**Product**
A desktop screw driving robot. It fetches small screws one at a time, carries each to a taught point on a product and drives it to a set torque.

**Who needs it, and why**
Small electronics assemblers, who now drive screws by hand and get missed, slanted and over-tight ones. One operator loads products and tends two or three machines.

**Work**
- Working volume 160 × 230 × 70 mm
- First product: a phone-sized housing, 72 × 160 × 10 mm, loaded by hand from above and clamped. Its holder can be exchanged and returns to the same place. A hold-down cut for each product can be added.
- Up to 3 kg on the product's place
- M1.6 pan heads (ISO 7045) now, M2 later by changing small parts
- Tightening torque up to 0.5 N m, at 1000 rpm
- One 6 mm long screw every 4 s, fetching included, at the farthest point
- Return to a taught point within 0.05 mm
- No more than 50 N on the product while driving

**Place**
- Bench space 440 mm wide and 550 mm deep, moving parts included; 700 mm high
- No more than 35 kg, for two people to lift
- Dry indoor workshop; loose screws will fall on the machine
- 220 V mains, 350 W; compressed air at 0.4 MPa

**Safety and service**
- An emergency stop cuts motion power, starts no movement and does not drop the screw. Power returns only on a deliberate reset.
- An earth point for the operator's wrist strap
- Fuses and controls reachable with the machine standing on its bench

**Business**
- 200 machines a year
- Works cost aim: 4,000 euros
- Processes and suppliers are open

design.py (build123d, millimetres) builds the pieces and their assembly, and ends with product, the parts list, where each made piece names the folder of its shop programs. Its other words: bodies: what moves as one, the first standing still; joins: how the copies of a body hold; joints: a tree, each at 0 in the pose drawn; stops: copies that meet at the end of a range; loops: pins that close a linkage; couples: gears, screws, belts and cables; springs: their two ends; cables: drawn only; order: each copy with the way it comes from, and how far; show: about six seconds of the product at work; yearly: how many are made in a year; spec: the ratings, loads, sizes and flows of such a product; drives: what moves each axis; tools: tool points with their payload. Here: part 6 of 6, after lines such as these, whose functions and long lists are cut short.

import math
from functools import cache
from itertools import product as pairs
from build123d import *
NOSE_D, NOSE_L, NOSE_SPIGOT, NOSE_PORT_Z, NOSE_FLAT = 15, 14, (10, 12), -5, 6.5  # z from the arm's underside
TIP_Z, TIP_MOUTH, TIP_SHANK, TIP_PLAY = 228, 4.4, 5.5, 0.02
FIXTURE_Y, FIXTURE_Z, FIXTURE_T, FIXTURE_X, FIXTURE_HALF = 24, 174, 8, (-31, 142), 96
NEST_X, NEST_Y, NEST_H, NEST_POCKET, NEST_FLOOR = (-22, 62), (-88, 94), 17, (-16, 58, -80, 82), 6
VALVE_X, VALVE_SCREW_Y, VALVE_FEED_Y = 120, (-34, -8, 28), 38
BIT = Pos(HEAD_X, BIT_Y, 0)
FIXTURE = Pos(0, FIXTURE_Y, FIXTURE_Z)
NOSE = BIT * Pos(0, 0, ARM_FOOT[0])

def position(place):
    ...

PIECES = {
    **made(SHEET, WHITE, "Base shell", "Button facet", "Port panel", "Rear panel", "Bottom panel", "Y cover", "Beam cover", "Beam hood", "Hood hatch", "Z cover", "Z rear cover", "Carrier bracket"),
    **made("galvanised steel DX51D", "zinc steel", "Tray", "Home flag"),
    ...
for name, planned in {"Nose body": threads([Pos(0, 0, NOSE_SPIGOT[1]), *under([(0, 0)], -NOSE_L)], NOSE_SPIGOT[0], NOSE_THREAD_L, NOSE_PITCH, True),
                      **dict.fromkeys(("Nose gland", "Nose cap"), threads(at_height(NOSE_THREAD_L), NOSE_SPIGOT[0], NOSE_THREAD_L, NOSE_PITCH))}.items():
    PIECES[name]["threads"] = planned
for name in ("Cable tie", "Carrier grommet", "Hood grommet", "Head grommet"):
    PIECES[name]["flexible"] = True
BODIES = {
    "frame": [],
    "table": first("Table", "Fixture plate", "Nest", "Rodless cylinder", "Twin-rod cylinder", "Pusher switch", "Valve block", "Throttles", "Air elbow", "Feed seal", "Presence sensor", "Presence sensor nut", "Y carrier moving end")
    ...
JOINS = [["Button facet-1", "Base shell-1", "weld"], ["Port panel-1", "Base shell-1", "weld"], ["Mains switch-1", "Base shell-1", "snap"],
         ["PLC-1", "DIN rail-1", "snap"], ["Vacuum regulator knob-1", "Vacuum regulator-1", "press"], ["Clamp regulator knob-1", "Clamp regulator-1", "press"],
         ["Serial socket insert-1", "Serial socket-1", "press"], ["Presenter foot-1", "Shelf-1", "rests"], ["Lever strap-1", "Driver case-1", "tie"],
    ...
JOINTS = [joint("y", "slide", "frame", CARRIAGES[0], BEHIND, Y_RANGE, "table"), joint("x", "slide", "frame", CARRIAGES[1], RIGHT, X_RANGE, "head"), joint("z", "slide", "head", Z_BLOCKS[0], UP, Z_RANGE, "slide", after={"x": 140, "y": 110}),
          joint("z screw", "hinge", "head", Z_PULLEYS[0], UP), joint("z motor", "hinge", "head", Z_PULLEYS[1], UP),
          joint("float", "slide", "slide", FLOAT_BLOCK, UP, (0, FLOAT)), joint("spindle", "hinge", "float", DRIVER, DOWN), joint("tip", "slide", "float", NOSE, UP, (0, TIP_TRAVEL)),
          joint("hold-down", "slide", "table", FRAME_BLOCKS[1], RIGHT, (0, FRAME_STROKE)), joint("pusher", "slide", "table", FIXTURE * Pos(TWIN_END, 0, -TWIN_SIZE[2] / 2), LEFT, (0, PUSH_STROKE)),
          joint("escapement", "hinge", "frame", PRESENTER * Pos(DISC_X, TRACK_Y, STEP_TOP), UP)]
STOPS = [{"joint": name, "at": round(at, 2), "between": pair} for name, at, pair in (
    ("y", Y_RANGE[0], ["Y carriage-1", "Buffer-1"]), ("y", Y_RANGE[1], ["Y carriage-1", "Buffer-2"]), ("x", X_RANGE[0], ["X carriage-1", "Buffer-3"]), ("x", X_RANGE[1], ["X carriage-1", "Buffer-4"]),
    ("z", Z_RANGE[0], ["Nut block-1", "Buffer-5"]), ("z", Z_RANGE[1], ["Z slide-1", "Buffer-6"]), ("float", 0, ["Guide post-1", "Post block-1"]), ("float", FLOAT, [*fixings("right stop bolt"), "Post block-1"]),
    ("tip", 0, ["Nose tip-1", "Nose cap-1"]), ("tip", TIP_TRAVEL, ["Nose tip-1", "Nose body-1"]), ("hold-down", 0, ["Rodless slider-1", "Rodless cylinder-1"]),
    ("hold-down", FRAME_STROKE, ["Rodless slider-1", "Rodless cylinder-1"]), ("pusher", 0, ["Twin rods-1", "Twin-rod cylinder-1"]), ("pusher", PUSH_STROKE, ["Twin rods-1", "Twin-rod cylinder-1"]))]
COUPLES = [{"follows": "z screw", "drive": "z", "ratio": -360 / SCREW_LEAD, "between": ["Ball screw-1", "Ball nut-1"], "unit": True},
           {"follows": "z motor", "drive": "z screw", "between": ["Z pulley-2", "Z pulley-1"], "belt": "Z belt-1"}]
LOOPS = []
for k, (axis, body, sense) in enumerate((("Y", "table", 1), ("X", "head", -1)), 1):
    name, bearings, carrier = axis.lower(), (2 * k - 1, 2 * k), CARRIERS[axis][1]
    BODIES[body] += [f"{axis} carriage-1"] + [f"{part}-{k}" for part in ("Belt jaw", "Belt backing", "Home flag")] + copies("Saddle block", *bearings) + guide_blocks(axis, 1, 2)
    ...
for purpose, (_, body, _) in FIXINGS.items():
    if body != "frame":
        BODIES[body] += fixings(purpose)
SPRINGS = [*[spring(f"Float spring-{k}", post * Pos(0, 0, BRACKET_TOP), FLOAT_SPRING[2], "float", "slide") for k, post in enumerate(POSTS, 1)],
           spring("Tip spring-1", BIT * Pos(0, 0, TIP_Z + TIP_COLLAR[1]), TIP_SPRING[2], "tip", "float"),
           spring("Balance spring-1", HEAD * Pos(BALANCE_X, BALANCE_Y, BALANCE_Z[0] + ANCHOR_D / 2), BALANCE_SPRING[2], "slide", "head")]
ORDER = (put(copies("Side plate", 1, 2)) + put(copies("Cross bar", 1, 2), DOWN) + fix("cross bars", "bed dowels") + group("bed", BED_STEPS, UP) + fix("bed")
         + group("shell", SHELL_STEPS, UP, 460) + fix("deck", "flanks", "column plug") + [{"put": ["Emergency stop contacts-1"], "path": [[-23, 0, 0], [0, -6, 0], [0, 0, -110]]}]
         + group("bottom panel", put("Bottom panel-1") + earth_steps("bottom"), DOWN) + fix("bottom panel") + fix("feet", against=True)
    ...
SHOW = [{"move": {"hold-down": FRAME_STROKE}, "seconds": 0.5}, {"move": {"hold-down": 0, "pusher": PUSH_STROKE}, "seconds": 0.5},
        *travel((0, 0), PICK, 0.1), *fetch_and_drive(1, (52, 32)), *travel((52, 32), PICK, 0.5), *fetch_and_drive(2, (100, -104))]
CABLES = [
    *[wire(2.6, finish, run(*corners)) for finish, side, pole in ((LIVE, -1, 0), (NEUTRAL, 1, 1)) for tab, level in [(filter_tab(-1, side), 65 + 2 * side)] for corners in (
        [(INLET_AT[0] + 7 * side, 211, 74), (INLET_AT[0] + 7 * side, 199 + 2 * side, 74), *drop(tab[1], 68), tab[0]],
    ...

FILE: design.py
product = {
    "name": "Desktop screw driving robot",
    "yearly": 200,
    "pieces": PIECES, "bodies": BODIES, "joins": JOINS, "joints": JOINTS, "stops": STOPS, "couples": COUPLES, "loops": LOOPS, "springs": SPRINGS,
    "drives": [{"joint": "y", "by": ["Axis motor stator-1", "Axis motor shaft-1"], "rated": 43, "peak": 120, "speed": 500},
               {"joint": "x", "by": ["Axis motor stator-2", "Axis motor shaft-2"], "rated": 43, "peak": 120, "speed": 500},
               {"joint": "z", "by": ["Z motor stator-1", "Z motor shaft-1"], "rated": 90, "peak": 200, "speed": 200},
               {"joint": "spindle", "by": ["Driver case-1", "Driver chuck-1"], "rated": 0.3, "peak": 0.5, "speed": 6000},
               {"joint": "hold-down", "by": ["Rodless cylinder-1", "Rodless slider-1"], "rated": 7, "peak": 11, "speed": 200},
               {"joint": "pusher", "by": ["Twin-rod cylinder-1", "Twin rods-1"], "rated": 30, "peak": 40, "speed": 50},
               {"joint": "escapement", "by": ["Presenter case-1", "Presenter escapement-1"], "rated": 0.03, "peak": 0.05, "speed": 360}],
    "tools": [{"on": "Nose tip-1", "at": position(BIT * Pos(0, 0, TIP_Z)), "payload_kg": 0.005}, {"on": "Nest-1", "at": position(FIXTURE * Pos(20, 0, FIXTURE_T + NEST_FLOOR)), "payload_kg": 3}],  # estimates
    "cables": CABLES, "order": ORDER, "show": SHOW,
    "spec": {"grams": 30300, "volts": 220, "watts": 350,
             # The first flow is the nose's suction, 0.8 bar below the room's pressure
             "flows": [{"of": "air", "bar": 0.8, "in": position(BIT * Pos(0, 0, TIP_Z + 1)), "out": position(NOSE * Pos(NOSE_FLAT + 4, 0, NOSE_PORT_Z)), "bore": 0.5},
                       {"of": "air", "bar": 4, "in": position(FIXTURE * Pos(VALVE_X - 12, VALVE_FEED_Y, FIXTURE_T + 10)), "out": position(FIXTURE * Pos(VALVE_X, VALVE_FEED_Y, -5)), "bore": 2}]},
}
